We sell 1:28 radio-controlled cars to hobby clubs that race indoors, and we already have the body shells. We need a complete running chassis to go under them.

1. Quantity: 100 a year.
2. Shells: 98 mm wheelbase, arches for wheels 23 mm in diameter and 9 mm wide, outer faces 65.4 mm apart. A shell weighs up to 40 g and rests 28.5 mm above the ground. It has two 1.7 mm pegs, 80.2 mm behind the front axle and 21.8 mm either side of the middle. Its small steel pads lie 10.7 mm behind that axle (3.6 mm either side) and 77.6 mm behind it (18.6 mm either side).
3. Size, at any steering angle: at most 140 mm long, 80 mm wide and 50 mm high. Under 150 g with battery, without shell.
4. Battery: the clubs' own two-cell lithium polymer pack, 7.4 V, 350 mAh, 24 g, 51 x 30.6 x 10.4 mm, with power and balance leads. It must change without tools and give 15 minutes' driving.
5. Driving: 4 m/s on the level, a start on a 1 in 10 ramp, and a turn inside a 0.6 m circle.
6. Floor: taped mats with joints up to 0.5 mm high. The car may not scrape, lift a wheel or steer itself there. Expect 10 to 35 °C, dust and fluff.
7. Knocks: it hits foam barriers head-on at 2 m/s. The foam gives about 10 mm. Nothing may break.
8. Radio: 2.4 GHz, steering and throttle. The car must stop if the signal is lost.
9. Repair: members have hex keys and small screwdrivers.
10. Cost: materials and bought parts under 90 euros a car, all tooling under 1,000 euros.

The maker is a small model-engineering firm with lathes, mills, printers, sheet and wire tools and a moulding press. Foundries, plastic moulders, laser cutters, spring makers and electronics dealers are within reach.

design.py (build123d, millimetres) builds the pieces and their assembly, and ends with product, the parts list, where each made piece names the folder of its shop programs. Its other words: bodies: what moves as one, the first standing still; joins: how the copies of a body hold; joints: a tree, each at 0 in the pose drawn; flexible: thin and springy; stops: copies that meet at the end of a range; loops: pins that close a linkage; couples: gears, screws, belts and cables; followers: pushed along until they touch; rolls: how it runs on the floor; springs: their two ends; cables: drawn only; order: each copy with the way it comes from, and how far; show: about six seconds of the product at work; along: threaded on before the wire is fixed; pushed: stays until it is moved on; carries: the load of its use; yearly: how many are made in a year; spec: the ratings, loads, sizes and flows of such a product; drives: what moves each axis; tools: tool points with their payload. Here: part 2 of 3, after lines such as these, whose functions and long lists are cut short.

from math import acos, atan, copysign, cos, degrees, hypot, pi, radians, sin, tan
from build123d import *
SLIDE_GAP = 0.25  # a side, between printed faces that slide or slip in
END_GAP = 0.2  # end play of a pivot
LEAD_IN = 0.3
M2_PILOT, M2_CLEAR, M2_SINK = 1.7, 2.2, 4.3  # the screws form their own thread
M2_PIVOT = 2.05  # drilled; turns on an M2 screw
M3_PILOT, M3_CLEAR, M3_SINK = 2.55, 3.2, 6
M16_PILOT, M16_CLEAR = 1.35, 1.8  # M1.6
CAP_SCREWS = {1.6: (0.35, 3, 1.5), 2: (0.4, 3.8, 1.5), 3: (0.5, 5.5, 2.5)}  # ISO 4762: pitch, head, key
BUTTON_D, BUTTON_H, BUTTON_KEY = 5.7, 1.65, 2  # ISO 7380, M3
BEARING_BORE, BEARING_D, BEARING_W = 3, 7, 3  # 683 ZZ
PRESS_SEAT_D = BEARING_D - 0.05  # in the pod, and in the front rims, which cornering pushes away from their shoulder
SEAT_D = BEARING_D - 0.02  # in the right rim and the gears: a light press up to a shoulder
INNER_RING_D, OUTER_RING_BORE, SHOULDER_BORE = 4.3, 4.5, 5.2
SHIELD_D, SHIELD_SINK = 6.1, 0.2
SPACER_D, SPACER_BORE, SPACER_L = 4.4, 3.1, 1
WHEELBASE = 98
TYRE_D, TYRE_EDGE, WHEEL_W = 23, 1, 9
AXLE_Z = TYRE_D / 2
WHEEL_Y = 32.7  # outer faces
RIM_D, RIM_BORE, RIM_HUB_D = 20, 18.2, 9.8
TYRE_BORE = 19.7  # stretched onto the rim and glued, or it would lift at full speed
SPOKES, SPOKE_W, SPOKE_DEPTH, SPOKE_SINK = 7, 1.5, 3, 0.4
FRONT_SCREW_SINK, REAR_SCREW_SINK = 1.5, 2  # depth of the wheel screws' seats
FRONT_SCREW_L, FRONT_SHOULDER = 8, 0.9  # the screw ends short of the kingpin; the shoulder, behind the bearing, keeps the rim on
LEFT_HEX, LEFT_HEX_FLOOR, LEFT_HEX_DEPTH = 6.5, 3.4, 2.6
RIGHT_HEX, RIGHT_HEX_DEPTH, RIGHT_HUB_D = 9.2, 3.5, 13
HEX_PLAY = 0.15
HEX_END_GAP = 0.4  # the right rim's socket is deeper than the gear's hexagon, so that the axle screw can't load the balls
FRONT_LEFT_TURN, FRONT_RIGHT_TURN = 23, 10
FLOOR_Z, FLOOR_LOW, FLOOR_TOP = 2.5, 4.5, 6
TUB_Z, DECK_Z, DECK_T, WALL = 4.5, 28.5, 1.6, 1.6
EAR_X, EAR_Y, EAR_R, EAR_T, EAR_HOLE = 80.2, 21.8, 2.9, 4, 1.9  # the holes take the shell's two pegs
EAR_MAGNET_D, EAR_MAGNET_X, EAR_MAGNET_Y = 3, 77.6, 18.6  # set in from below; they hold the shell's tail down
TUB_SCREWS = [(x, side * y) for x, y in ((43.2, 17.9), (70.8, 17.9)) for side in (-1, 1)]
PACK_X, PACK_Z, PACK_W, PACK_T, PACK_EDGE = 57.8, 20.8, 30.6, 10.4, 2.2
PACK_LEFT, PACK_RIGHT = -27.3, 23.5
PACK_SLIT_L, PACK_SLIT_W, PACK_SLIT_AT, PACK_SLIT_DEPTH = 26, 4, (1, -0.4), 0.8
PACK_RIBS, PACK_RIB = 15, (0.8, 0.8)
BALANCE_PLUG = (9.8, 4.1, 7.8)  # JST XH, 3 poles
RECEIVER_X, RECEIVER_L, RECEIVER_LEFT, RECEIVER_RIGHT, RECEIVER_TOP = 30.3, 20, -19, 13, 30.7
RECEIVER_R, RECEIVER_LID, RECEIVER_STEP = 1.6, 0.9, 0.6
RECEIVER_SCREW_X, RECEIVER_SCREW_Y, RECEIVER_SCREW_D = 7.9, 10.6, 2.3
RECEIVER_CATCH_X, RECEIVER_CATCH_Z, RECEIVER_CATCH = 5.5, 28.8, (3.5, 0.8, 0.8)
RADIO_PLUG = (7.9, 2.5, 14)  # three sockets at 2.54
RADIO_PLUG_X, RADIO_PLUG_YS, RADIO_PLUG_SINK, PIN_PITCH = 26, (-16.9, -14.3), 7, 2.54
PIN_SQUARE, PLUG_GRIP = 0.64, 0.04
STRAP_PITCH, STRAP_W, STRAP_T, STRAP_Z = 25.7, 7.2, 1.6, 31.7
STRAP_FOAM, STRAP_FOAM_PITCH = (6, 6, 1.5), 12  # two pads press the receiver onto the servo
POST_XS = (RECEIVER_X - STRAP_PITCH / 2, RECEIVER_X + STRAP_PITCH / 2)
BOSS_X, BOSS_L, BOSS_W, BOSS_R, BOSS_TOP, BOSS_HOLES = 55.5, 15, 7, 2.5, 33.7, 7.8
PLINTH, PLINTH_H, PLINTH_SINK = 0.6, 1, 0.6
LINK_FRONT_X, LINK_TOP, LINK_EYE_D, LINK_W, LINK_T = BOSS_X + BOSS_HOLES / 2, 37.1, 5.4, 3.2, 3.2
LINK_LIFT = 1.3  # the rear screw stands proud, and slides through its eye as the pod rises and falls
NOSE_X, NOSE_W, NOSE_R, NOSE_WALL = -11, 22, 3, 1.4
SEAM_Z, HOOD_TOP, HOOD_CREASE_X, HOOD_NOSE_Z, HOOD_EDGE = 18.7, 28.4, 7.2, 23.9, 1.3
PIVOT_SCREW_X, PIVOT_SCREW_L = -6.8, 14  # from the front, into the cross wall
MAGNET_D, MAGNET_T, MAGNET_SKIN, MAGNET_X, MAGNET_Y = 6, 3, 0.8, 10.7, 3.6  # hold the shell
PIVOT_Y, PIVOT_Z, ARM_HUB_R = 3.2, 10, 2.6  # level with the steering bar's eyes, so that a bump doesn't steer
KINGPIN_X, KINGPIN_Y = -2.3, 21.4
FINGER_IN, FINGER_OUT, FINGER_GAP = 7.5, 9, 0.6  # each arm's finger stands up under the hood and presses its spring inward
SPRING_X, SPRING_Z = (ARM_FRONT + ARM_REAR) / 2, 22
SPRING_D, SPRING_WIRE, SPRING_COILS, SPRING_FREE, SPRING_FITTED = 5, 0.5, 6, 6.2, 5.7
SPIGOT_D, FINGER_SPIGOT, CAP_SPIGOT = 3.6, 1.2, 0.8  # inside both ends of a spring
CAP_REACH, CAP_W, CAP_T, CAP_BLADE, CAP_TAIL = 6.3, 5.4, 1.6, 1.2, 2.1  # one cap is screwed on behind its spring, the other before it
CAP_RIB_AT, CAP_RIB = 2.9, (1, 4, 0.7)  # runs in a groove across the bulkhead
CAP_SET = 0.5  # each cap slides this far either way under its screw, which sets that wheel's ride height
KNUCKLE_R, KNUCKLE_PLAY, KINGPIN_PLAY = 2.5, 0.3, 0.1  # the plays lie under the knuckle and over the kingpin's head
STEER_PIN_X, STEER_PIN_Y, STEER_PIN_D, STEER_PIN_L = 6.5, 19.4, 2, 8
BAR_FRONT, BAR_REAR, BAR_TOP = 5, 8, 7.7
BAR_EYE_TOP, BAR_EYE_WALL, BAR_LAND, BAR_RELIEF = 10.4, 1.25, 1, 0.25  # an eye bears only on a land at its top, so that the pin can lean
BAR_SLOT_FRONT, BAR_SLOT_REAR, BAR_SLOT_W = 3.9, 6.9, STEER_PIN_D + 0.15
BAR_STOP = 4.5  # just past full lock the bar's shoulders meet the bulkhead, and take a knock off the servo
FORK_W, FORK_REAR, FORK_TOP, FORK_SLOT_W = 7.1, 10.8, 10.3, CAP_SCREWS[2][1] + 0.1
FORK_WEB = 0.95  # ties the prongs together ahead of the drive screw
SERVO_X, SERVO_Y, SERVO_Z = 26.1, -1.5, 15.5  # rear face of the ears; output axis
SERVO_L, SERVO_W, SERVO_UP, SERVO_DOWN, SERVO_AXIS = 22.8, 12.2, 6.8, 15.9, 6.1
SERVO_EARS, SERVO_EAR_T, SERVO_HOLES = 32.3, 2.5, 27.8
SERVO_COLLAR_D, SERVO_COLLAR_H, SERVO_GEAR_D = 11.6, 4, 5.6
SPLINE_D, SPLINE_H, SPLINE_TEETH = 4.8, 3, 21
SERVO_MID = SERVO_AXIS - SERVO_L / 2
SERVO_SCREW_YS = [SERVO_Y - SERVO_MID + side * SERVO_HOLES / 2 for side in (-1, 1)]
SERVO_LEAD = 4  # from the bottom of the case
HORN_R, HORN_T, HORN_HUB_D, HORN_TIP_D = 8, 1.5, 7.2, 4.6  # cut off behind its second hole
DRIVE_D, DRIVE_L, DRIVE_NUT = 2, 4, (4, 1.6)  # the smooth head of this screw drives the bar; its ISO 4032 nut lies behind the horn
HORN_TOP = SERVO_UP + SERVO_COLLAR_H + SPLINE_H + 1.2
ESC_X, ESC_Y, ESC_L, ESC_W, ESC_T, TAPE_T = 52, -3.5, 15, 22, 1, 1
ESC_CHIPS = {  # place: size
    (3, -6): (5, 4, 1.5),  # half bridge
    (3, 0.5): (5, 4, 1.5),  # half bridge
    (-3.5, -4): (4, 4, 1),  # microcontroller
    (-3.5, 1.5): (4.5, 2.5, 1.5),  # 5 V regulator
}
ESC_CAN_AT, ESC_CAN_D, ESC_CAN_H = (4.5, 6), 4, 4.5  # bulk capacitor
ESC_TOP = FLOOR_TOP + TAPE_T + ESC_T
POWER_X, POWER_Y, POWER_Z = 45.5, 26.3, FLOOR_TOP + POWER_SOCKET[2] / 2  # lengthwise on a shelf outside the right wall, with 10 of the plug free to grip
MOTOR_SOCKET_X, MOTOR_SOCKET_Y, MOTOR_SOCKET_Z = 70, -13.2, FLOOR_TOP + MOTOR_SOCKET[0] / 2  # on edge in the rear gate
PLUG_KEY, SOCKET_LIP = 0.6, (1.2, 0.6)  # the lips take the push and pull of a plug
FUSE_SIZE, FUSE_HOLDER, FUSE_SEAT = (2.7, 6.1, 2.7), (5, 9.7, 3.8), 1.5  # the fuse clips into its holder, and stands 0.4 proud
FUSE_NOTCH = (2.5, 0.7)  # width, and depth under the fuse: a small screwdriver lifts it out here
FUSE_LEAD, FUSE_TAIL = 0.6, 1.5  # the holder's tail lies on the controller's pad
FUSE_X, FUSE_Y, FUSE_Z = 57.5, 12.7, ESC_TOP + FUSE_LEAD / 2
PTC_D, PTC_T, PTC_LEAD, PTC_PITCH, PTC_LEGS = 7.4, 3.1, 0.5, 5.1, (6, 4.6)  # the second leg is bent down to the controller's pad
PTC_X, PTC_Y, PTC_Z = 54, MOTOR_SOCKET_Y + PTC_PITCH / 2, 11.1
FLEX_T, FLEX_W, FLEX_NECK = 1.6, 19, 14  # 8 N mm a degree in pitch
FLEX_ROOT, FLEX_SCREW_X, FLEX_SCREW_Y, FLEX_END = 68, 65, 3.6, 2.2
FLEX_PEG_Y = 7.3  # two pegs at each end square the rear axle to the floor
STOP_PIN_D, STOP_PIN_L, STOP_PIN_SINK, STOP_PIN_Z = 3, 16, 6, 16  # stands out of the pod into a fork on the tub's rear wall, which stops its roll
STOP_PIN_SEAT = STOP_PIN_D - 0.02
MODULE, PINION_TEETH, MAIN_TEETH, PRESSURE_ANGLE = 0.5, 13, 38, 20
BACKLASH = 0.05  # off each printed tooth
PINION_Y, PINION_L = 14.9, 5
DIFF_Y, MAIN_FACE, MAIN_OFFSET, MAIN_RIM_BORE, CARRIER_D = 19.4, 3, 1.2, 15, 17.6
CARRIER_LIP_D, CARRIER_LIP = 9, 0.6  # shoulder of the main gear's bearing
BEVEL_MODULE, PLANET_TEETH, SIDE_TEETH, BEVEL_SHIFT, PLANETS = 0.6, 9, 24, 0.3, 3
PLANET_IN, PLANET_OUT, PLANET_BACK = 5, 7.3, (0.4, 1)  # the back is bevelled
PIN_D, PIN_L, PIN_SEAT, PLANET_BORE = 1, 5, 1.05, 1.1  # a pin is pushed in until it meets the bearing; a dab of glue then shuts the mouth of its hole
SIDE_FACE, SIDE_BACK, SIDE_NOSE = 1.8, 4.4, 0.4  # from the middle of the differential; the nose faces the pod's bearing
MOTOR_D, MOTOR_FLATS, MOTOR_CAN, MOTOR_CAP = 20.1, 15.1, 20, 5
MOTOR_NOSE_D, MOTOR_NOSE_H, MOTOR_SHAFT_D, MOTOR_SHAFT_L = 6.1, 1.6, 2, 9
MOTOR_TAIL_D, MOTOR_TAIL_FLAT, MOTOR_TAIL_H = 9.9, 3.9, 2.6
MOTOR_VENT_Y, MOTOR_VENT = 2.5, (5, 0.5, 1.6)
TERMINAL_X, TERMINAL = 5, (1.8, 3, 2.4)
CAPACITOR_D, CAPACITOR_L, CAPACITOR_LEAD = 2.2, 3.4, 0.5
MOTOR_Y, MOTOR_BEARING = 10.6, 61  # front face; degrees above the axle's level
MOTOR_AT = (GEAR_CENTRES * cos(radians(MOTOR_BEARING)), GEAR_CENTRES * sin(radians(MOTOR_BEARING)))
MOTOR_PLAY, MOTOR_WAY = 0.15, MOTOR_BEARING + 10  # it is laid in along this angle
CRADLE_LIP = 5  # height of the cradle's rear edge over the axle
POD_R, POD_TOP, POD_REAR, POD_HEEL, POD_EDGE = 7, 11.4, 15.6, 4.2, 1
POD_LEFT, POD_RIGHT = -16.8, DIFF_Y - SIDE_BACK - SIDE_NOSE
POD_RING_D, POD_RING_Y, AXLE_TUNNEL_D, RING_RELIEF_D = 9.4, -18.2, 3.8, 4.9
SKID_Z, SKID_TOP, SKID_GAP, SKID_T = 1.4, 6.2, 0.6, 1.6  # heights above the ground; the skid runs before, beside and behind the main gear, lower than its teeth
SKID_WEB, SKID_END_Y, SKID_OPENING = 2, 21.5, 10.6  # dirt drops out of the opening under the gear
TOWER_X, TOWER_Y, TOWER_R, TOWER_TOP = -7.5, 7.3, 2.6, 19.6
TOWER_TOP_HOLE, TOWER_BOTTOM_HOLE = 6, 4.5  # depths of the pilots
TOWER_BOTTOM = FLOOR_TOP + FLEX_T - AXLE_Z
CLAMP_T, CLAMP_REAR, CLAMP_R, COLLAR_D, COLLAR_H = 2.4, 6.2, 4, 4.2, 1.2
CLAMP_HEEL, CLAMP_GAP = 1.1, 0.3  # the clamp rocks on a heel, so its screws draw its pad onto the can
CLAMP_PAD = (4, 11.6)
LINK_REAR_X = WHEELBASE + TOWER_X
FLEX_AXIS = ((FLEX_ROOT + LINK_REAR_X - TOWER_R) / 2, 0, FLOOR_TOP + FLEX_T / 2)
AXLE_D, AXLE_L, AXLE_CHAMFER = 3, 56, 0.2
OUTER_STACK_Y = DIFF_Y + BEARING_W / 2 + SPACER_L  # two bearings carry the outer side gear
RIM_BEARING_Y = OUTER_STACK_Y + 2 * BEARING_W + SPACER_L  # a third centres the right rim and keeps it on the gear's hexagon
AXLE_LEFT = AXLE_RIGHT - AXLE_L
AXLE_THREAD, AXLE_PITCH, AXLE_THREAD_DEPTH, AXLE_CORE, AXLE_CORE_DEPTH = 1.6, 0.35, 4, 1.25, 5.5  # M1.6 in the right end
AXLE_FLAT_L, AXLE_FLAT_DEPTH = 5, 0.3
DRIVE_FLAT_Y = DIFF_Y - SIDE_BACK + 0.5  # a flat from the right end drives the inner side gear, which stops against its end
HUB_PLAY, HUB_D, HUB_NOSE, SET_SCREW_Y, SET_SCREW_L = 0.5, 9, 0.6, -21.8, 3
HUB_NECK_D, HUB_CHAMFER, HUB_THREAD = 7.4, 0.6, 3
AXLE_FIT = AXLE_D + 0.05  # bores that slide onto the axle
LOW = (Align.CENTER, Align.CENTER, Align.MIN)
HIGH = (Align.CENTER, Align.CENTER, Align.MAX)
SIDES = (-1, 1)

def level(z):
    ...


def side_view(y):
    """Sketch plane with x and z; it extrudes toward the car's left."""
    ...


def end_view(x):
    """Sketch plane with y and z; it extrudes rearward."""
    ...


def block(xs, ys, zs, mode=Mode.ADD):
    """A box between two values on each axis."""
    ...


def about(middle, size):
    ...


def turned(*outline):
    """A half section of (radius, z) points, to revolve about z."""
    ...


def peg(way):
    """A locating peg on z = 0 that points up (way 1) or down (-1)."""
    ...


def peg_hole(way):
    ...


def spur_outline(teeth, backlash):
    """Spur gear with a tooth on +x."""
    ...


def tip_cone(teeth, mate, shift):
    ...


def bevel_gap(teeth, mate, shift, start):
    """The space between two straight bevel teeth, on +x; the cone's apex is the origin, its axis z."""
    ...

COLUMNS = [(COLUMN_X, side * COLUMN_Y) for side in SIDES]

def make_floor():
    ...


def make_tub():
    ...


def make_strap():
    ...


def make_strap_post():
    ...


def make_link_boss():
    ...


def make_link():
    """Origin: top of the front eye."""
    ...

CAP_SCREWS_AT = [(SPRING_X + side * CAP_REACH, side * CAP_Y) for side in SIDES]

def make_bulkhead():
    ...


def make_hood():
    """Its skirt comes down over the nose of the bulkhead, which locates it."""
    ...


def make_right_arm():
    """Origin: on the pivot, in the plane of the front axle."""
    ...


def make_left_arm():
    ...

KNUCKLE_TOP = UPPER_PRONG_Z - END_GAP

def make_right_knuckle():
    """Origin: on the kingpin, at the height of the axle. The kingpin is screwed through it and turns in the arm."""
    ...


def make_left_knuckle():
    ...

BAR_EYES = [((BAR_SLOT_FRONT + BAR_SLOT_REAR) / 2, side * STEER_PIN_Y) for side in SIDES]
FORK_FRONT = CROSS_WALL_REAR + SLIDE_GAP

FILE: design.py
def make_steering_bar():
    """Origin: on its underside, in the plane of the front axle."""
    slot, height = BAR_SLOT_REAR - BAR_SLOT_FRONT, BAR_EYE_TOP - FLOOR_LOW
    with BuildPart() as bar:
        block((BAR_FRONT, BAR_REAR), (-STEER_PIN_Y, STEER_PIN_Y), (0, BAR_TOP - FLOOR_LOW))
        block((FORK_FRONT, FORK_REAR), about(SERVO_Y, FORK_W), (0, FORK_TOP - FLOOR_LOW))
        for side in SIDES:  # shoulders
            block((BAR_FRONT, BAR_REAR), (side * (NOSE_W / 2 + BAR_STOP), side * STEER_PIN_Y), (0, height))
        with BuildSketch():
            with Locations(BAR_EYES):
                SlotCenterToCenter(slot, BAR_SLOT_W + 2 * BAR_EYE_WALL)
        extrude(amount=height)
        for width, top in ((BAR_SLOT_W, height), (BAR_SLOT_W + 2 * BAR_RELIEF, height - BAR_LAND)):
            with BuildSketch():
                with Locations(BAR_EYES):
                    SlotCenterToCenter(slot, width)
            extrude(amount=top, mode=Mode.SUBTRACT)
        chamfer([edge for eye in bar.faces().filter_by(Axis.Z).group_by(Axis.Z)[-1] for mouth in eye.inner_wires() for edge in mouth.edges()], END_GAP)
        block((FORK_FRONT + FORK_WEB, FORK_REAR), about(SERVO_Y, FORK_SLOT_W), (0, FORK_TOP), Mode.SUBTRACT)
    return bar.part


def make_spring_cap():
    """Origin: under its foot, on the screw. The spring lies toward -x and stands out along +y."""
    back, rise, seat_r = -CAP_W / 2, SPRING_Z - SEAM_Z, SPRING_D / 2 + 0.1
    toe = -CAP_RIB_AT - CAP_RIB[0] / 2
    with BuildPart() as cap:
        block((toe, CAP_TAIL), about(0, CAP_W), (0, CAP_T))
        block(about(-CAP_RIB_AT, CAP_RIB[0]), (back, back + CAP_RIB[1]), (-CAP_RIB[2], 0))
        with BuildSketch(side_view(back + CAP_BLADE)):
            Polygon((-CAP_REACH - seat_r, 0), (-CAP_TAIL, 0), (-CAP_TAIL, CAP_T), (seat_r - CAP_REACH, rise), (-CAP_REACH - seat_r, rise), align=None)
            with Locations((-CAP_REACH, rise)):
                Circle(seat_r)
        extrude(amount=CAP_BLADE)
        with Locations(Plane(origin=(-CAP_REACH, back + CAP_BLADE, rise), z_dir=(0, 1, 0))):
            Cone(SPIGOT_D / 2, SPIGOT_D / 2 - LEAD_IN, CAP_SPIGOT, align=LOW)
        with BuildSketch():
            SlotCenterToCenter(2 * CAP_SET, M2_CLEAR, rotation=90)
        extrude(amount=CAP_T, mode=Mode.SUBTRACT)
    return cap.part


def make_spring():
    with BuildPart() as spring:
        Cylinder(SPRING_D / 2, SPRING_FITTED, align=LOW)
        Hole(SPRING_D / 2 - SPRING_WIRE)
    return spring.part


# Wheels: the outer face lies on z = 0

def spoked_rim(hub_length):
    with BuildPart() as rim:
        Cylinder(RIM_D / 2, WHEEL_W, align=LOW)
        chamfer(rim.edges().sort_by(Axis.Z)[-1], LEAD_IN)
        Hole(RIM_BORE / 2)
        Cylinder(RIM_HUB_D / 2, hub_length, align=LOW)
        with Locations((0, 0, SPOKE_SINK)):
            with PolarLocations((RIM_HUB_D + RIM_BORE) / 4, SPOKES):
                Box((RIM_BORE - RIM_HUB_D) / 2 + 0.6, SPOKE_W, SPOKE_DEPTH, align=LOW)
    return rim.part


def bearing_seat(d, depth, bore, through):
    """Half section of a seat that opens at z = 0, with its lead-in and its shoulder."""
    return turned((0, 0), (d / 2 + END_GAP, 0), (d / 2, END_GAP), (d / 2, depth), (bore / 2, depth), (bore / 2, through), (0, through))


def make_front_rim():
    seat = FRONT_SCREW_SINK + BEARING_W
    with BuildPart() as rim:
        add(spoked_rim(seat + FRONT_SHOULDER))
        revolve(bearing_seat(PRESS_SEAT_D, seat, SHIELD_D, WHEEL_W), Axis.Z, mode=Mode.SUBTRACT)
    return rim.part


def make_left_rim():
    with BuildPart() as rim:
        add(spoked_rim(LEFT_HEX_FLOOR + LEFT_HEX_DEPTH))
        Cylinder(M3_SINK / 2, REAR_SCREW_SINK, align=LOW, mode=Mode.SUBTRACT)
        Hole(M3_CLEAR / 2)
        with BuildSketch(level(LEFT_HEX_FLOOR)):
            RegularPolygon((LEFT_HEX + HEX_PLAY) / 2, 6, major_radius=False)
        extrude(amount=LEFT_HEX_DEPTH, mode=Mode.SUBTRACT)
        mouth = LEFT_HEX_FLOOR + LEFT_HEX_DEPTH
        chamfer(rim.edges().filter_by(GeomType.LINE).filter_by_position(Axis.Z, mouth - 0.01, mouth + 0.01), LEAD_IN)
    return rim.part


def make_right_rim():
    seat = WHEEL_Y - RIM_BEARING_Y
    inner = seat + SPACER_L + RIGHT_HEX_DEPTH
    flare = (RIGHT_HUB_D - RIM_HUB_D) / 2
    with BuildPart() as rim:
        add(spoked_rim(inner))
        revolve(turned((0, 1), (RIM_HUB_D / 2, 1), (RIGHT_HUB_D / 2, 1 + flare), (RIGHT_HUB_D / 2, inner), (0, inner)), Axis.Z)
        revolve(bearing_seat(SEAT_D, seat, SHIELD_D, inner), Axis.Z, mode=Mode.SUBTRACT)
        with BuildSketch(level(inner)):
            RegularPolygon((RIGHT_HEX + HEX_PLAY) / 2, 6, major_radius=False)
        extrude(amount=-RIGHT_HEX_DEPTH - HEX_END_GAP, mode=Mode.SUBTRACT)
        chamfer(rim.edges().filter_by(GeomType.LINE).filter_by_position(Axis.Z, inner - 0.01, inner + 0.01), LEAD_IN)
    return rim.part


def make_tyre():
    with BuildPart() as tyre:
        Cylinder(TYRE_D / 2, WHEEL_W, align=LOW)
        fillet(tyre.edges().filter_by(GeomType.CIRCLE), TYRE_EDGE)
        Hole(TYRE_BORE / 2)
    return tyre.part


def make_spacer():
    with BuildPart() as spacer:
        Cylinder(SPACER_D / 2, SPACER_L, align=LOW)
        Hole(SPACER_BORE / 2)
    return spacer.part


# Rear pod: the origin is the middle of the axle

def motor_section(play=0):
    with BuildSketch() as section:
        Circle(MOTOR_D / 2 + play)
        Rectangle(2 * MOTOR_D, MOTOR_FLATS, mode=Mode.INTERSECT)
    return section.sketch


def tail_section(play=0):
    with BuildSketch() as section:
        Circle(MOTOR_TAIL_D / 2 + play)
        with Locations((0, -MOTOR_TAIL_FLAT - play)):
            Rectangle(MOTOR_D, MOTOR_D, align=(Align.CENTER, Align.MIN), mode=Mode.INTERSECT)
    return section.sketch


def way_in(width):
    """Opens a seat of the motor toward where it comes from."""
    with BuildSketch() as slot:
        Rectangle(MOTOR_D, width, rotation=MOTOR_WAY, align=(Align.MIN, Align.CENTER))
    return slot.sketch


def motor_plane(y):
    """Square to the motor's shaft, with x along its flats."""
    return Plane(origin=(MOTOR_AT[0], y, MOTOR_AT[1]), x_dir=(1, 0, 0), z_dir=(0, -1, 0))


def make_pod():
    heel = Vector(POD_REAR, POD_HEEL)
    keel = (heel.normalized() * POD_R).rotate(Axis.Z, -degrees(acos(POD_R / heel.length)))
    tail_y = MOTOR_Y - MOTOR_CAN - MOTOR_CAP - MOTOR_PLAY
    face, skid_in = TOWER_X - TOWER_R, MODULE * (MAIN_TEETH + 2) / 2 + SKID_GAP
    with BuildPart() as pod:
        with BuildSketch(side_view(POD_RIGHT)) as cheek:
            with BuildLine():
                FilletPolyline(keel, heel, (POD_REAR, POD_TOP), (-POD_R, POD_TOP), (-POD_R, 0), radius=POD_EDGE)
                RadiusArc(keel, (-POD_R, 0), POD_R)
            make_face()
        extrude(amount=POD_RIGHT - POD_LEFT)
        with BuildSketch(side_view(POD_LEFT)):
            Circle(POD_RING_D / 2)
        extrude(amount=POD_LEFT - POD_RING_Y)
        with BuildPart():  # skid
            with BuildSketch(side_view(SKID_END_Y)):
                Circle(skid_in + SKID_T)
                with Locations((face, SKID_Z - AXLE_Z)):
                    Rectangle(-2 * face, AXLE_Z - SKID_Z, align=Align.MIN, mode=Mode.INTERSECT)
            extrude(amount=SKID_END_Y - POD_RIGHT + SKID_WEB)
            with BuildSketch(side_view(SKID_END_Y)):
                Circle(skid_in)
                Rectangle(SKID_OPENING, TYRE_D)
                Rectangle(TYRE_D, 2 * (AXLE_Z - SKID_TOP))
            extrude(amount=SKID_END_Y - POD_RIGHT, mode=Mode.SUBTRACT)
        with BuildSketch(level(TOWER_BOTTOM)):
            with Locations((TOWER_X, 0)):
                SlotCenterToCenter(2 * TOWER_Y, 2 * TOWER_R, rotation=90)
        extrude(amount=TOWER_TOP - TOWER_BOTTOM)
        block((TOWER_X - TOWER_R + CLAMP_HEEL, 0), (POD_LEFT, POD_RIGHT), (TOWER_TOP - CLAMP_GAP, TOWER_TOP), Mode.SUBTRACT)
        block((-POD_R, TOWER_X + FLEX_END + SLIDE_GAP), about(0, FLEX_W + 2 * SLIDE_GAP), (-POD_R, TOWER_BOTTOM), Mode.SUBTRACT)  # takes the flex plate's end
        with BuildSketch(motor_plane(MOTOR_Y)):  # cradle
            add(motor_section(MOTOR_PLAY))
        extrude(amount=MOTOR_Y - tail_y, mode=Mode.SUBTRACT)
        block((MOTOR_AT[0], POD_REAR), (tail_y, MOTOR_Y), (CRADLE_LIP, POD_TOP), Mode.SUBTRACT)
        with BuildSketch(motor_plane(tail_y)):
            add(tail_section(MOTOR_PLAY))
            add(way_in(MOTOR_TAIL_D + 2 * MOTOR_PLAY))
        extrude(amount=tail_y - POD_LEFT, mode=Mode.SUBTRACT)
        with BuildSketch(motor_plane(POD_RIGHT)):  # the motor's nose sets the gear centres
            Circle(MOTOR_NOSE_D / 2 + 0.05)
            add(way_in(MOTOR_NOSE_D + 0.1))
        extrude(amount=POD_RIGHT - MOTOR_Y, mode=Mode.SUBTRACT)
        for y, way in ((POD_RING_Y, 1), (POD_RIGHT, -1)):  # seats of two 683 bearings
            with Locations(Plane(origin=(0, y, 0), z_dir=(0, -way, 0))):
                CounterBoreHole(AXLE_TUNNEL_D / 2, PRESS_SEAT_D / 2, BEARING_W, POD_RIGHT - POD_RING_Y)
                Cone(PRESS_SEAT_D / 2, PRESS_SEAT_D / 2 + LEAD_IN, LEAD_IN, align=HIGH, mode=Mode.SUBTRACT)
                with Locations((0, 0, -BEARING_W)):
                    Cone(AXLE_TUNNEL_D / 2, RING_RELIEF_D / 2, (RING_RELIEF_D - AXLE_TUNNEL_D) / 2, align=HIGH, mode=Mode.SUBTRACT)
        with Locations([(TOWER_X, y, TOWER_TOP) for y in (-TOWER_Y, 0, TOWER_Y)]):
            Hole(M2_PILOT / 2, TOWER_TOP_HOLE)
        with Locations([(TOWER_X, side * FLEX_SCREW_Y, TOWER_BOTTOM) for side in SIDES]):
            Cylinder(M16_PILOT / 2, TOWER_BOTTOM_HOLE, align=LOW, mode=Mode.SUBTRACT)
        seat = peg_hole(1)
        with Locations([(TOWER_X, side * FLEX_PEG_Y, TOWER_BOTTOM) for side in SIDES]):
            add(seat, mode=Mode.SUBTRACT)
        with Locations(lengthwise(face, 0, STOP_PIN_Z - AXLE_Z, -1)):
            CounterSinkHole(STOP_PIN_SEAT / 2, STOP_PIN_SEAT / 2 + LEAD_IN, STOP_PIN_SINK, 90)
    return pod.part


def make_clamp():
    front, top = TOWER_X - TOWER_R, TOWER_TOP + CLAMP_T
    screws = [(TOWER_X, side * TOWER_Y, top) for side in SIDES]
    with BuildPart() as clamp:
        with BuildSketch(level(TOWER_TOP)) as plan:
            with Locations(((front + CLAMP_REAR) / 2, 0)):
                Rectangle(CLAMP_REAR - front, 2 * (TOWER_Y + TOWER_R))
            fillet(plan.vertices().group_by(Axis.X)[-1], CLAMP_R)
            fillet(plan.vertices().group_by(Axis.X)[0], TOWER_R)
        extrude(amount=CLAMP_T)
        chamfer(clamp.edges().group_by(Axis.Z)[-1], LEAD_IN)
        block((CLAMP_REAR - CLAMP_PAD[0], CLAMP_REAR), about(0, CLAMP_PAD[1]), (MOTOR_AT[1] + MOTOR_FLATS / 2, TOWER_TOP))  # bears on the can's flat
        with Locations(screws):
            Cylinder(COLLAR_D / 2, COLLAR_H, align=LOW)
            Hole(M2_CLEAR / 2)
        with Locations((TOWER_X, 0, top)):
            Hole(M2_CLEAR / 2)
    return clamp.part


def make_flex_plate():
    """Origin: on its underside, where it bends."""
    ends = [x - FLEX_AXIS[0] for x in (FLEX_SCREW_X, LINK_REAR_X)]
    with BuildPart() as plate:
        with BuildSketch():
            with Locations((sum(ends) / 2, 0)):
                RectangleRounded(ends[1] - ends[0] + 2 * FLEX_END, FLEX_W, 1.5)
            waist = 2 * (FLEX_AXIS[0] - FLEX_ROOT)
            with Locations([(0, side * (FLEX_NECK / 2 + waist)) for side in SIDES]):
                Circle(waist, mode=Mode.SUBTRACT)
            with Locations([(x, side * FLEX_SCREW_Y) for x in ends for side in SIDES]):
                Circle(M16_CLEAR / 2, mode=Mode.SUBTRACT)
        extrude(amount=FLEX_T)
        for x, z, foot in zip(ends, (0, FLEX_T), (peg(-1), peg(1))):  # down into the floor, up into the pod
            with Locations([(x, side * FLEX_PEG_Y, z) for side in SIDES]):
                add(foot)
    return plate.part


def make_axle():
    """Along z from its left end."""
    with BuildPart() as axle:
        Cylinder(AXLE_D / 2, AXLE_L, align=LOW)
        chamfer(axle.edges().filter_by(GeomType.CIRCLE), AXLE_CHAMFER)
        for ends in ((0, SET_SCREW_Y - AXLE_LEFT + AXLE_FLAT_L / 2), (DRIVE_FLAT_Y - AXLE_LEFT, AXLE_L)):
            block(about(0, AXLE_D), (-AXLE_D, AXLE_FLAT_DEPTH - AXLE_D / 2), ends, Mode.SUBTRACT)
        with Locations((0, 0, AXLE_L)):
            CounterBoreHole(AXLE_CORE / 2, AXLE_THREAD / 2, AXLE_THREAD_DEPTH, AXLE_CORE_DEPTH)
    return axle.part


HUB_Y = -WHEEL_Y + LEFT_HEX_FLOOR
HUB_L, HUB_HEX_L = POD_RING_Y - HUB_PLAY - HUB_Y, LEFT_HEX_DEPTH + END_GAP


def make_hub():
    """Along z from the end of its hexagon."""
    shoulder = HUB_L - HUB_NOSE
    with BuildPart() as hub:
        revolve(turned((0, 0), (HUB_NECK_D / 2 - HUB_CHAMFER, 0), (HUB_NECK_D / 2, HUB_CHAMFER), (HUB_NECK_D / 2, HUB_HEX_L), (HUB_D / 2, HUB_HEX_L),
                       (HUB_D / 2, shoulder - LEAD_IN), (HUB_D / 2 - LEAD_IN, shoulder), (SPACER_D / 2, shoulder), (SPACER_D / 2, HUB_L), (0, HUB_L)), Axis.Z)
        with BuildSketch():
            Circle(HUB_D)
            RegularPolygon(LEFT_HEX / 2, 6, major_radius=False, mode=Mode.SUBTRACT)
        extrude(amount=HUB_HEX_L, mode=Mode.SUBTRACT)
        Hole(HUB_THREAD / 2)  # M3 for the wheel screw
        with Locations((0, 0, HUB_L)):
            CounterSinkHole(AXLE_FIT / 2, AXLE_FIT / 2 + LEAD_IN, HUB_L - (AXLE_LEFT - HUB_Y), 90)
        with Locations(Plane.XZ.shift_origin((0, 0, SET_SCREW_Y - HUB_Y))):
            Cylinder(HUB_THREAD / 2, HUB_D, align=LOW, mode=Mode.SUBTRACT)  # M3 for the set screw
    return hub.part


# Differential: the origin is where the planets' pins point

def planet_outline(gap=0, end_gap=0):
    """Half section of a planet's blank, or of its room: (radius, distance along its pin)."""
    slope, (back, drop) = tan(tip_cone(PLANET_TEETH, SIDE_TEETH, BEVEL_SHIFT)), PLANET_BACK
    toe, crown, heel = PLANET_IN - end_gap, PLANET_OUT - back, PLANET_OUT + end_gap
    return (0, toe), (PLANET_IN * slope + gap, toe), (crown * slope + gap, crown + end_gap), (crown * slope + gap - drop, heel), (0, heel)


def make_main_gear():
    half, room = BEARING_W / 2, planet_outline(LEAD_IN, END_GAP / 2)
    with BuildPart() as window:  # a planet drops into it and lies there, in line with its pin
        with BuildSketch():
            Polygon(*[(along, r) for r, along in room], align=None)
        revolve(axis=Axis.X)
        with BuildSketch():
            Polygon(*[(along, r) for r, along in room], align=None)
            mirror(about=Plane.XZ)
        extrude(amount=BEARING_W, dir=(0, 0, 1))
    with BuildPart() as gear:
        with BuildSketch(level(-MAIN_OFFSET)):
            add(spur_outline(MAIN_TEETH, BACKLASH))
        extrude(amount=-MAIN_FACE)
        Cylinder(CARRIER_D / 2, BEARING_W)  # carries the planets beside the teeth
        with Locations((0, 0, -half)):
            Cylinder(MAIN_RIM_BORE / 2, MAIN_FACE, align=HIGH, mode=Mode.SUBTRACT)  # shrouds the inner side gear
            Cylinder(CARRIER_LIP_D / 2, CARRIER_LIP, align=HIGH)
        with Locations((0, 0, half)):
            CounterBoreHole(SHOULDER_BORE / 2, SEAT_D / 2, BEARING_W)
            Cone(SEAT_D / 2, SEAT_D / 2 + LEAD_IN, LEAD_IN, align=HIGH, mode=Mode.SUBTRACT)
        with PolarLocations(0, PLANETS):
            add(window.part, mode=Mode.SUBTRACT)
            with Locations(end_view(CARRIER_D / 2)):
                CounterSinkHole(PIN_SEAT / 2, PIN_SEAT / 2 + LEAD_IN, CARRIER_D / 2, 90)
    return gear.part


def make_planet():
    with BuildPart() as planet:
        revolve(turned(*planet_outline()), Axis.Z)
        gap = bevel_gap(PLANET_TEETH, SIDE_TEETH, BEVEL_SHIFT, PLANET_IN - 1)
        with PolarLocations(0, PLANET_TEETH):
            add(gap, mode=Mode.SUBTRACT)
        with Locations((0, 0, PLANET_OUT)):
            CounterSinkHole(PLANET_BORE / 2, PLANET_BORE / 2 + END_GAP, PLANET_OUT, 90)
    return planet.part


def side_gear():
    slope = tan(tip_cone(SIDE_TEETH, PLANET_TEETH, -BEVEL_SHIFT))
    outside = BEVEL_MODULE * SIDE_TEETH / 2
    with BuildPart() as gear:
        revolve(turned((0, SIDE_FACE), (SIDE_FACE * slope, SIDE_FACE), (outside, outside / slope), (outside, SIDE_BACK), (0, SIDE_BACK)), Axis.Z)
        gap = bevel_gap(SIDE_TEETH, PLANET_TEETH, -BEVEL_SHIFT, PLANET_IN + 0.1)
        with PolarLocations(0, SIDE_TEETH):
            add(gap, mode=Mode.SUBTRACT)
    return gear.part


def make_inner_side_gear():
    half = BEARING_W / 2
    with BuildPart() as gear:
        add(side_gear())
        Cylinder(CARRIER_LIP_D / 2 + LEAD_IN, half + CARRIER_LIP + LEAD_IN, align=LOW, mode=Mode.SUBTRACT)
        with Locations((0, 0, half)):
            Cylinder(SPACER_D / 2, SIDE_BACK + SIDE_NOSE - half, align=LOW)  # bears on an inner ring at each end
        with Locations((0, 0, SIDE_BACK + SIDE_NOSE)):
            CounterSinkHole(AXLE_FIT / 2, AXLE_FIT / 2 + 0.1, counter_sink_angle=90)
        block(about(0, AXLE_D), (AXLE_FIT / 2 - AXLE_FLAT_DEPTH, AXLE_FIT / 2), (half, DIFF_Y - DRIVE_FLAT_Y))  # on the axle's flat
    return gear.part


def make_outer_side_gear():
    seat = OUTER_STACK_Y - DIFF_Y
    with BuildPart() as gear:
        add(side_gear())
        with BuildSketch(level(SIDE_BACK)):
            RegularPolygon(RIGHT_HEX / 2, 6, major_radius=False)
        extrude(amount=seat + 2 * BEARING_W - SIDE_BACK)
        chamfer(gear.edges().group_by(Axis.Z)[-1], LEAD_IN)
        with Locations((0, 0, seat + 2 * BEARING_W)):
            CounterBoreHole(SHOULDER_BORE / 2, SEAT_D / 2, 2 * BEARING_W)
            Cone(SEAT_D / 2, SEAT_D / 2 + LEAD_IN, LEAD_IN, align=HIGH, mode=Mode.SUBTRACT)
    return gear.part


# Bought parts

def make_cap_screw(d, length):
    pitch, head, key = CAP_SCREWS[d]
    with BuildPart() as screw:
        revolve(turned((0, -length), (d / 2 - 0.6 * pitch, -length), (d / 2, 0.6 * pitch - length), (d / 2, 0), (head / 2, 0), (head / 2, d), (0, d)), Axis.Z)
        fillet(screw.edges().filter_by(GeomType.CIRCLE).sort_by(Axis.Z)[-1], 0.15 * d)
        with BuildSketch(level(d)):
            RegularPolygon(key / 2, 6, major_radius=False)
        extrude(amount=-0.55 * d, mode=Mode.SUBTRACT)
    return screw.part


def make_button_screw(d, length):
    with BuildPart() as screw:
        revolve(turned((0, -length), (d / 2 - LEAD_IN, -length), (d / 2, LEAD_IN - length), (d / 2, 0), (BUTTON_D / 2, 0), (BUTTON_D / 2, BUTTON_H), (0, BUTTON_H)), Axis.Z)
        fillet(screw.edges().filter_by(GeomType.CIRCLE).sort_by(Axis.Z)[-1], 1.2)
        with BuildSketch(level(BUTTON_H)):
            RegularPolygon(BUTTON_KEY / 2, 6, major_radius=False)
        extrude(amount=-1.1, mode=Mode.SUBTRACT)
    return screw.part


def cross_recess(z, size):
    with BuildSketch(level(z)) as cross:
        Rectangle(size, size / 4)
        Rectangle(size / 4, size)
    return cross.sketch


def make_pan_screw(d, length, low_head=None):
    head, height = low_head or (2 * d, 0.8 * d)
    with BuildPart() as screw:
        revolve(turned((0, -length), (d / 4, -length), (d / 2, d / 4 - length), (d / 2, 0), (head / 2, 0), (head / 2, height), (0, height)), Axis.Z)
        fillet(screw.edges().filter_by(GeomType.CIRCLE).sort_by(Axis.Z)[-1], height / 2)
        extrude(cross_recess(height, d), amount=-0.6 * height, mode=Mode.SUBTRACT)
    return screw.part


def make_drive_nut():
    flats, height = DRIVE_NUT
    with BuildPart() as nut:
        with BuildSketch():
            RegularPolygon(flats / 2, 6, major_radius=False)
            Circle(DRIVE_D / 2, mode=Mode.SUBTRACT)
        extrude(amount=height)
    return nut.part


def make_set_screw():
    with BuildPart() as screw:
        Cylinder(HUB_THREAD / 2, SET_SCREW_L, align=HIGH)
        chamfer(screw.edges().sort_by(Axis.Z)[0], 0.35)
        with BuildSketch():
            RegularPolygon(HUB_THREAD / 4, 6, major_radius=False)
        extrude(amount=-1.2, mode=Mode.SUBTRACT)
    return screw.part


def make_pin(d, length):
    with BuildPart() as pin:
        Cylinder(d / 2, length, align=LOW)
        chamfer(pin.edges().filter_by(GeomType.CIRCLE), d / 10)
    return pin.part


def make_inner_ring():
    with BuildPart() as ring:
        Cylinder(INNER_RING_D / 2, BEARING_W, align=LOW)
        Hole(BEARING_BORE / 2)
    return ring.part

def make_outer_ring():
    with BuildPart() as ring:
        Cylinder(BEARING_D / 2, BEARING_W, align=LOW)
        chamfer(ring.edges().filter_by(GeomType.CIRCLE), 0.15)
        with Locations((0, 0, BEARING_W), upward(0, 0, 0)):
            CounterBoreHole(OUTER_RING_BORE / 2, SHIELD_D / 2, SHIELD_SINK)
    return ring.part


def make_magnet(d):
    with BuildPart() as magnet:
        Cylinder(d / 2, MAGNET_T, align=LOW)
        chamfer(magnet.edges().filter_by(GeomType.CIRCLE), 0.15)
    return magnet.part


def make_motor_can():
    """The front face lies on z = 0, the can runs along +z; the terminals stand on the +y flat."""
    with BuildPart() as can:
        with BuildSketch():
            add(motor_section())
        extrude(amount=MOTOR_CAN)
        fillet(can.faces().sort_by(Axis.Z)[0].edges(), 0.9)
        Cylinder(MOTOR_NOSE_D / 2, MOTOR_NOSE_H, align=HIGH)
        Hole(MOTOR_SHAFT_D / 2 + 0.02)
    return can.part


def make_motor_cap():
    rear = MOTOR_CAN + MOTOR_CAP
    with BuildPart() as cap:
        with BuildSketch(level(MOTOR_CAN)):
            add(motor_section())
        extrude(amount=MOTOR_CAP)
        fillet(cap.faces().sort_by(Axis.Z)[-1].edges(), 0.6)
        with BuildSketch(level(rear)):
            add(tail_section())
        extrude(amount=MOTOR_TAIL_H)
        fillet(cap.faces().sort_by(Axis.Z)[-1].edges(), 0.4)
        with Locations((0, 0, rear + MOTOR_TAIL_H)):
            CounterBoreHole(MOTOR_SHAFT_D / 2 + 0.02, 1.9, 0.8)
            with Locations((0, MOTOR_VENT_Y)):
                Box(*MOTOR_VENT, mode=Mode.SUBTRACT)
        with Locations([(side * MOTOR_D / 2, 0, rear) for side in SIDES]):  # notches for the can's tabs
            Box(2, 2.6, 2 * MOTOR_CAP - 2, mode=Mode.SUBTRACT)
    return cap.part


def make_motor_terminal():
    with BuildPart() as terminal:
        Box(*TERMINAL, align=(Align.CENTER, Align.MIN, Align.CENTER))  # tag with its solder
        fillet(terminal.edges().group_by(Axis.Y)[-1], 0.6)
    return terminal.part


def make_capacitor():
    """Along z, with its leads cut to lie between the motor's terminals."""
    with BuildPart() as capacitor:
        Cylinder(CAPACITOR_D / 2, CAPACITOR_L)
        fillet(capacitor.edges().filter_by(GeomType.CIRCLE), 0.8)
        Cylinder(CAPACITOR_LEAD / 2, 2 * TERMINAL_X - TERMINAL[0])
    return capacitor.part


def make_motor_shaft():
    with BuildPart() as shaft:
        with Locations((0, 0, -MOTOR_SHAFT_L)):
            Cylinder(MOTOR_SHAFT_D / 2, MOTOR_SHAFT_L + MOTOR_CAN + MOTOR_CAP + MOTOR_TAIL_H + 0.4, align=LOW)
        chamfer(shaft.edges().filter_by(GeomType.CIRCLE), 0.2)
    return shaft.part


def make_pinion():
    with BuildPart() as pinion:
        with BuildSketch():
            add(spur_outline(PINION_TEETH, 0.02))
            Circle(MOTOR_SHAFT_D / 2 - 0.015, mode=Mode.SUBTRACT)
        extrude(amount=PINION_L)
    return pinion.part


def make_servo_case():
    """The ears' rear face lies on z = 0, the output points along +z."""
    with BuildPart() as case:
        block(about(SERVO_MID, SERVO_L), about(0, SERVO_W), (-SERVO_DOWN, SERVO_UP))
        fillet(case.edges().filter_by(Axis.Z), 0.6)
        with BuildSketch():
            with Locations((SERVO_MID, 0)):
                RectangleRounded(SERVO_EARS, SERVO_W, 1)
                with GridLocations(SERVO_HOLES, 0, 2, 1):
                    Circle(1.05, mode=Mode.SUBTRACT)
        extrude(amount=SERVO_EAR_T)
        with BuildSketch(level(SERVO_UP)):
            Circle(SERVO_COLLAR_D / 2)
            with Locations((-SERVO_COLLAR_D / 2 - 0.8, 0)):
                Circle(SERVO_GEAR_D / 2)
        extrude(amount=SERVO_COLLAR_H)
        with Locations((0, 0, SERVO_UP + SERVO_COLLAR_H)):
            Hole(SPLINE_D / 2 + 0.05, SERVO_COLLAR_H)
        with Locations((SERVO_AXIS, 0, SERVO_LEAD - SERVO_DOWN)):
            Box(2, 3.9, 1.7, mode=Mode.SUBTRACT)  # where the lead comes out
    return case.part


def make_servo_output():
    top = SERVO_UP + SERVO_COLLAR_H + SPLINE_H
    with BuildPart() as output:
        with Locations((0, 0, top)):
            Cylinder(SPLINE_D / 2, SERVO_COLLAR_H + SPLINE_H, align=HIGH)
            with PolarLocations(SPLINE_D / 2, SPLINE_TEETH):
                Box(0.5, 0.3, SPLINE_H - 0.4, align=HIGH, mode=Mode.SUBTRACT)
    return output.part


def make_servo_horn():
    low, spline_top = SERVO_UP + SERVO_COLLAR_H + 0.5, SERVO_UP + SERVO_COLLAR_H + SPLINE_H
    with BuildPart() as horn:
        with Locations((0, 0, low)):
            Cylinder(HORN_HUB_D / 2, HORN_TOP - low, align=LOW)
        with BuildSketch(level(HORN_TOP)):
            Polygon((-HORN_HUB_D / 2 + 0.6, 0), (-HORN_TIP_D / 2, -HORN_R), (HORN_TIP_D / 2, -HORN_R), (HORN_HUB_D / 2 - 0.6, 0), align=None)
            with Locations((0, -HORN_R)):
                Circle(HORN_TIP_D / 2)
                Circle(M2_PIVOT / 2, mode=Mode.SUBTRACT)  # drilled out for the drive screw
        extrude(amount=-HORN_T)
        with Locations((0, 0, low)):
            Cylinder(SPLINE_D / 2, spline_top - low, align=LOW, mode=Mode.SUBTRACT)
        with Locations((0, 0, HORN_TOP)):
            Cylinder(1.8, 1, align=LOW)
        extrude(cross_recess(HORN_TOP + 1, 2.4), amount=-0.7, mode=Mode.SUBTRACT)
    return horn.part


RECEIVER_Z = SERVO_Z + SERVO_W / 2


def make_receiver():
    """Origin: under the case, on the car's middle plane."""
    height, width, middle = RECEIVER_TOP - RECEIVER_Z, RECEIVER_RIGHT - RECEIVER_LEFT, (RECEIVER_LEFT + RECEIVER_RIGHT) / 2
    with BuildPart() as case:
        with BuildSketch():
            with Locations((0, middle)):
                RectangleRounded(RECEIVER_L, width, RECEIVER_R)
        extrude(amount=height - RECEIVER_LID)
        fillet(case.edges().group_by(Axis.Z)[-1], 0.3)
        with BuildSketch(level(height - RECEIVER_LID)):
            with Locations((0, middle)):
                RectangleRounded(RECEIVER_L - 2 * RECEIVER_STEP, width - 2 * RECEIVER_STEP, RECEIVER_R - 0.3)
        extrude(amount=RECEIVER_LID)
        fillet(case.edges().group_by(Axis.Z)[-1], 0.5)
        with Locations([(side * RECEIVER_CATCH_X, RECEIVER_LEFT, RECEIVER_CATCH_Z - RECEIVER_Z) for side in SIDES]):
            Box(*RECEIVER_CATCH, mode=Mode.SUBTRACT)  # catches of the lid
        with Locations([(side * RECEIVER_SCREW_X, RECEIVER_SCREW_Y, height) for side in SIDES]):  # two sunk screws
            Hole(RECEIVER_SCREW_D / 2 + 0.1, RECEIVER_LID)
        plug_l, plug_w, _ = RADIO_PLUG
        plug_x = RADIO_PLUG_X - RECEIVER_X
        with Locations([(plug_x, y) for y in RADIO_PLUG_YS]):  # channels 1 and 2
            Box(plug_l + 0.1, plug_w + 0.1, RADIO_PLUG_SINK, align=LOW, mode=Mode.SUBTRACT)
        with Locations([(plug_x + k * PIN_PITCH, y, RADIO_PLUG_SINK) for y in RADIO_PLUG_YS for k in (-1, 0, 1)]):
            Box(PIN_SQUARE, PIN_SQUARE, RADIO_PLUG_SINK - 1, align=HIGH)
    return case.part


def make_receiver_screw():
    with BuildPart() as screw:
        height = RECEIVER_LID - 0.1
        Cylinder(RECEIVER_SCREW_D / 2, height, align=LOW)
        fillet(screw.edges().sort_by(Axis.Z)[-1], 0.3)
        extrude(cross_recess(height, 1.4), amount=-0.5, mode=Mode.SUBTRACT)
    return screw.part


def make_radio_plug():
    with BuildPart() as plug:
        Box(*RADIO_PLUG, align=HIGH)
        chamfer(plug.edges().filter_by(Axis.Z).group_by(Axis.Y)[0], 0.5)  # keyed by its two bevels
        with GridLocations(PIN_PITCH, 0, 3, 1):
            Box(PIN_SQUARE - PLUG_GRIP, PIN_SQUARE - PLUG_GRIP, RADIO_PLUG_SINK - 0.5, align=HIGH, mode=Mode.SUBTRACT)
    return plug.part


def make_battery():
    """Origin: the middle of its section, on the car's middle plane."""
    x, z = PACK_SLIT_AT
    with BuildPart() as pack:
        block(about(0, PACK_W), (PACK_LEFT, PACK_RIGHT), about(0, PACK_T))
        fillet(pack.edges().filter_by(Axis.Y), PACK_EDGE)
        chamfer(pack.faces().filter_by(Axis.Y).edges(), PACK_EDGE / 2)  # the sleeve draws in at the ends
        fillet(pack.faces().filter_by(Axis.Y).edges(), PACK_EDGE / 2)
        with BuildSketch(side_view(PACK_LEFT)):  # mouth of the shrunk sleeve
            with BuildLine():
                for side in SIDES:
                    ThreePointArc((x - PACK_SLIT_L / 2, z), (x, z + side * PACK_SLIT_W / 2), (x + PACK_SLIT_L / 2, z))
            make_face()
        mouth = extrude(amount=-PACK_SLIT_DEPTH, mode=Mode.PRIVATE)
        with BuildPart(mode=Mode.SUBTRACT):
            add(mouth)
            with Locations((x, PACK_LEFT + PACK_SLIT_DEPTH, z)):  # ribs of the tape under it
                with GridLocations(PACK_SLIT_L / (PACK_RIBS + 2), 0, PACK_RIBS, 1):
                    Box(*PACK_RIB, PACK_T, mode=Mode.SUBTRACT)
    return pack.part


def make_controller():
    """Origin: the middle of the board's underside."""
    with BuildPart() as board:
        Box(ESC_L, ESC_W, ESC_T, align=LOW)
        with Locations((0, 0, ESC_T)):
            for place, size in ESC_CHIPS.items():
                with Locations(place):
                    Box(*size, align=LOW)
            with Locations(ESC_CAN_AT):
                Cylinder(ESC_CAN_D / 2, ESC_CAN_H, align=LOW)
    return board.part


def make_tape():
    with BuildPart() as tape:
        Box(ESC_L - 1, ESC_W - 2, TAPE_T, align=LOW)
    return tape.part


def make_foam(size):
    """At its free thickness, on its adhesive face."""
    with BuildPart() as foam:
        Box(*size, align=LOW)
    return foam.part


def plug_section(size, grip=0):
    """Keyed by its two bevels."""
    with BuildSketch(Plane.XZ) as section:
        Rectangle(size[0] - grip, size[2] - grip)
        chamfer(section.vertices().group_by(Axis.Y)[-1], PLUG_KEY)
    return section.sketch


def make_socket(size, plug, sink):
    """Its mouth faces +y."""
    with BuildPart() as socket:
        Box(*size)
        extrude(Pos(0, size[1] / 2, 0) * plug_section(plug, PLUG_GRIP), amount=sink, mode=Mode.SUBTRACT)
    return socket.part


def make_plug(size):
    with BuildPart() as plug:
        extrude(plug_section(size), amount=-size[1])
    return plug.part


def make_balance_plug():
    with BuildPart() as plug:
        Box(*BALANCE_PLUG, align=LOW)
        chamfer(plug.edges().filter_by(Axis.Z).group_by(Axis.Y)[0], PLUG_KEY)  # keyed by its two bevels
        with GridLocations(2.5, 0, 3, 1):
            Box(PIN_SQUARE, PIN_SQUARE, BALANCE_PLUG[2] / 2, align=LOW, mode=Mode.SUBTRACT)
    return plug.part


def make_main_fuse():
    with BuildPart() as fuse:
        Box(*FUSE_SIZE, align=LOW)
    return fuse.part


def make_fuse_holder():
    """Origin: the middle of its underside. Its tail points to the car's left."""
    width, length, height = FUSE_HOLDER
    notch_w, notch_depth = FUSE_NOTCH
    with BuildPart() as holder:
        Box(width, length, height, align=LOW)
        with Locations((0, 0, FUSE_SEAT)):
            Box(FUSE_SIZE[0] - PLUG_GRIP, FUSE_SIZE[1] - PLUG_GRIP, height, align=LOW, mode=Mode.SUBTRACT)
        with Locations((0, 0, FUSE_SEAT - notch_depth)):
            Box(width, notch_w, height, align=LOW, mode=Mode.SUBTRACT)
        with Locations(Plane(origin=(0, -length / 2, FUSE_Z - FLOOR_TOP), z_dir=(0, -1, 0))):
            Cylinder(FUSE_LEAD / 2, FUSE_TAIL, align=LOW)
    return holder.part


def make_motor_fuse():
    """A disc that lies flat, with its legs along +x."""
    with BuildPart() as fuse:
        Cylinder(PTC_D / 2, PTC_T)
        fillet(fuse.edges().filter_by(GeomType.CIRCLE), 1)
        for side, length in zip(SIDES, PTC_LEGS):
            with Locations(lengthwise(0, side * PTC_PITCH / 2, 0, 1)):
                Cylinder(PTC_LEAD / 2, length, align=LOW)
        with Locations((PTC_LEGS[1], PTC_PITCH / 2, PTC_LEAD)):
            Cylinder(PTC_LEAD / 2 + 0.1, PTC_Z + PTC_LEAD - ESC_TOP, align=HIGH)
    return fuse.part


# Places

def across(x, y, z=AXLE_Z, turn=0, way=1):
    """z of the piece points to the car's right (way 1) or left (-1); its x stands turn degrees above the rearward level."""
    return Location(Plane(origin=(x, y, z), x_dir=(cos(radians(turn)), 0, sin(radians(turn))), z_dir=(0, way, 0)))


def on_axle(y, turn=0, way=1):
    return across(WHEELBASE, y, turn=turn, way=way)


def upward(x, y, z):
    """A screw that goes in from below."""
    return Location((x, y, z), (180, 0, 0))


def lengthwise(x, y, z, way):
    """z of the piece points rearward (way 1) or forward (-1)."""
    return Location(Plane(origin=(x, y, z), x_dir=(0, -1, 0), z_dir=(way, 0, 0)))


POD = Location((WHEELBASE, 0, AXLE_Z))
MOTOR = POD * Location(motor_plane(MOTOR_Y))
MOTOR_X, MOTOR_Z = WHEELBASE + MOTOR_AT[0], AXLE_Z + MOTOR_AT[1]
SERVO = lengthwise(SERVO_X, SERVO_Y, SERVO_Z, -1)
DIFF_TURN = MOTOR_BEARING  # a tooth of the main gear points at the pinion
PLANET_TURNS = [DIFF_TURN + k * 360 / PLANETS for k in range(PLANETS)]
RADIAL = Rot(0, 90, 0)
AXLE_TURN = DIFF_TURN - 1.5 * 360 / SIDE_TEETH  # a tooth of the inner side gear points at each planet
FRONT_WHEELS = [across(0, -WHEEL_Y, turn=FRONT_LEFT_TURN), across(0, WHEEL_Y, turn=FRONT_RIGHT_TURN, way=-1)]
LEFT_WHEEL, RIGHT_WHEEL = on_axle(-WHEEL_Y, AXLE_TURN), on_axle(WHEEL_Y, DIFF_TURN, -1)
BEARINGS = [
    *[wheel * Pos(0, 0, FRONT_SCREW_SINK) for wheel in FRONT_WHEELS],
    *[on_axle(y) for y in (POD_RING_Y, POD_RIGHT - BEARING_W, DIFF_Y - BEARING_W / 2, OUTER_STACK_Y, OUTER_STACK_Y + BEARING_W, RIM_BEARING_Y)],
]
POWER_AT = Location((POWER_X, POWER_Y, POWER_Z), (0, 0, 90))
MOTOR_SOCKET_AT = across(MOTOR_SOCKET_X, MOTOR_SOCKET_Y, MOTOR_SOCKET_Z, 90)
CLAMP_TOP = AXLE_Z + TOWER_TOP + CLAMP_T
TERMINALS = [MOTOR * Pos(side * TERMINAL_X, MOTOR_FLATS / 2, MOTOR_CAN + MOTOR_CAP / 2) for side in SIDES]

if __name__ == "__main__":
    post, cap, spring, spacer, tyre = make_strap_post(), make_spring_cap(), make_spring(), make_spacer(), make_tyre()
    magnet, ear_magnet = make_magnet(MAGNET_D), make_magnet(EAR_MAGNET_D)
    front_rim, planet, inner_ring, outer_ring = make_front_rim(), make_planet(), make_inner_ring(), make_outer_ring()
    terminal, radio_plug, receiver_screw = make_motor_terminal(), make_radio_plug(), make_receiver_screw()
    steering_pin, planet_pin = make_pin(STEER_PIN_D, STEER_PIN_L), make_pin(PIN_D, PIN_L)
    m2 = {length: make_cap_screw(2, length) for length in (6, 8, 12, PIVOT_SCREW_L, 16, 25)}
    strap_foam = make_foam(STRAP_FOAM)
    wheel_screw, plate_screw, servo_screw = make_button_screw(3, FRONT_SCREW_L), make_pan_screw(1.6, 5), make_pan_screw(2, 7)
    assembly = Compound(children=[
        Location() * make_floor(),  # Floor-1
        Location() * make_tub(),  # Tub-1
        Location() * make_bulkhead(),  # Bulkhead-1
        Location() * make_hood(),  # Hood-1
        *[Location((MAGNET_X, side * MAGNET_Y, HOOD_TOP - MAGNET_SKIN - MAGNET_T)) * magnet for side in SIDES],  # Magnet
        *[Location((EAR_MAGNET_X, side * EAR_MAGNET_Y, DECK_Z - EAR_T)) * ear_magnet for side in SIDES],  # Ear magnet
        *[upward(x, y, FLOOR_LOW) * m2[25] for x, y in COLUMNS],  # Hood screw
        *[upward(x, y, FLOOR_LOW) * m2[8] for x, y in TUB_SCREWS],  # Tub screw
        Location((RECEIVER_X, 0, STRAP_Z)) * make_strap(),  # Strap-1
        *[Location((x, 0, DECK_Z)) * post for x in POST_XS],  # Strap post
        *[Location((x, 0, STRAP_Z + STRAP_T)) * m2[6] for x in POST_XS],  # Strap screw
        Location((BOSS_X, 0, DECK_Z - PLINTH_SINK)) * make_link_boss(),  # Link boss-1
        Location((LINK_FRONT_X, 0, LINK_TOP)) * make_link(),  # Link-1
        Location((LINK_FRONT_X, 0, LINK_TOP + END_GAP)) * m2[8],  # Front link screw-1
        Location((LINK_REAR_X, 0, LINK_TOP + LINK_LIFT)) * m2[12],  # Rear link screw-1
        Location((0, -PIVOT_Y, PIVOT_Z)) * make_left_arm(),  # Left arm-1
        Location((0, PIVOT_Y, PIVOT_Z)) * make_right_arm(),  # Right arm-1
        *[lengthwise(PIVOT_SCREW_X, side * PIVOT_Y, PIVOT_Z, -1) * m2[PIVOT_SCREW_L] for side in SIDES],  # Pivot screw
        *[across(SPRING_X, side * FINGER_IN, SPRING_Z, way=-side) * spring for side in SIDES],  # Spring
        *[Location((x, y, SEAM_Z), (0, 0, turn)) * cap for (x, y), turn in zip(CAP_SCREWS_AT, (180, 0))],  # Spring cap
        *[Location((x, y, SEAM_Z + CAP_T)) * m2[6] for x, y in CAP_SCREWS_AT],  # Cap screw
        Location((KINGPIN_X, -KINGPIN_Y, AXLE_Z)) * make_left_knuckle(),  # Left knuckle-1
        Location((KINGPIN_X, KINGPIN_Y, AXLE_Z)) * make_right_knuckle(),  # Right knuckle-1
        *[upward(KINGPIN_X, side * KINGPIN_Y, FLOOR_LOW - KINGPIN_PLAY) * m2[16] for side in SIDES],  # Kingpin
        *[Location((STEER_PIN_X, side * STEER_PIN_Y, KNUCKLE_TOP - STEER_PIN_L)) * steering_pin for side in SIDES],  # Steering pin
        Location((0, 0, FLOOR_LOW)) * make_steering_bar(),  # Steering bar-1
        SERVO * make_servo_case(),  # Servo case-1
        SERVO * make_servo_output(),  # Servo output-1
        SERVO * make_servo_horn(),  # Servo horn-1
        lengthwise(SERVO_X - HORN_TOP, SERVO_Y, SERVO_Z - HORN_R, -1) * make_cap_screw(DRIVE_D, DRIVE_L),  # Drive screw-1
        lengthwise(SERVO_X - HORN_TOP + HORN_T, SERVO_Y, SERVO_Z - HORN_R, 1) * make_drive_nut(),  # Drive nut-1
        *[lengthwise(SERVO_X, y, SERVO_Z, 1) * servo_screw for y in SERVO_SCREW_YS],  # Servo screw
        *[wheel * front_rim for wheel in FRONT_WHEELS],  # Front rim
        LEFT_WHEEL * make_left_rim(),  # Left rim-1
        RIGHT_WHEEL * make_right_rim(),  # Right rim-1
        *[wheel * tyre for wheel in (*FRONT_WHEELS, LEFT_WHEEL, RIGHT_WHEEL)],  # Tyre
        *[wheel * upward(0, 0, FRONT_SCREW_SINK) * wheel_screw for wheel in FRONT_WHEELS],  # Front wheel screw
        LEFT_WHEEL * upward(0, 0, REAR_SCREW_SINK) * make_cap_screw(3, 6),  # Rear wheel screw-1
        *[place * inner_ring for place in BEARINGS],  # Inner ring
        *[place * outer_ring for place in BEARINGS],  # Outer ring
        *[on_axle(y - SPACER_L) * spacer for y in (OUTER_STACK_Y, RIM_BEARING_Y)],  # Spacer
        Location((FLEX_AXIS[0], 0, FLOOR_TOP)) * make_flex_plate(),  # Flex plate-1
        *[Location((FLEX_SCREW_X, side * FLEX_SCREW_Y, FLOOR_TOP + FLEX_T)) * plate_screw for side in SIDES],  # Plate screw
        *[upward(LINK_REAR_X, side * FLEX_SCREW_Y, FLOOR_TOP) * plate_screw for side in SIDES],  # Plate screw
        POD * make_pod(),  # Pod-1
        lengthwise(LINK_REAR_X - TOWER_R + STOP_PIN_SINK, 0, STOP_PIN_Z, -1) * make_pin(STOP_PIN_D, STOP_PIN_L),  # Stop pin-1
        POD * make_clamp(),  # Clamp-1
        *[Location((LINK_REAR_X, side * TOWER_Y, CLAMP_TOP + COLLAR_H)) * m2[8] for side in SIDES],  # Clamp screw
        MOTOR * make_motor_can(),  # Motor can-1
        MOTOR * make_motor_cap(),  # Motor cap-1
        *[place * terminal for place in TERMINALS],  # Motor terminal
        MOTOR * Location((0, MOTOR_FLATS / 2 + TERMINAL[1] - 1, MOTOR_CAN + MOTOR_CAP / 2 - 0.5), (0, 90, 0)) * make_capacitor(),  # Capacitor-1
        MOTOR * make_motor_shaft(),  # Motor shaft-1
        across(MOTOR_X, PINION_Y, MOTOR_Z, MOTOR_BEARING) * make_pinion(),  # Pinion-1
        on_axle(AXLE_LEFT, AXLE_TURN) * make_axle(),  # Axle-1
        on_axle(HUB_Y, AXLE_TURN) * make_hub(),  # Hub-1
        on_axle(SET_SCREW_Y, AXLE_TURN) * Location((0, AXLE_FLAT_DEPTH - AXLE_D / 2 - SET_SCREW_L, 0), (90, 0, 0)) * make_set_screw(),  # Set screw-1
        on_axle(DIFF_Y, AXLE_TURN, -1) * make_inner_side_gear(),  # Inner side gear-1
        on_axle(DIFF_Y, DIFF_TURN) * make_main_gear(),  # Main gear-1
        *[on_axle(DIFF_Y, turn) * RADIAL * planet for turn in PLANET_TURNS],  # Planet
        *[on_axle(DIFF_Y, turn) * RADIAL * Pos(0, 0, BEARING_D / 2) * planet_pin for turn in PLANET_TURNS],  # Planet pin
        on_axle(DIFF_Y, DIFF_TURN) * make_outer_side_gear(),  # Outer side gear-1
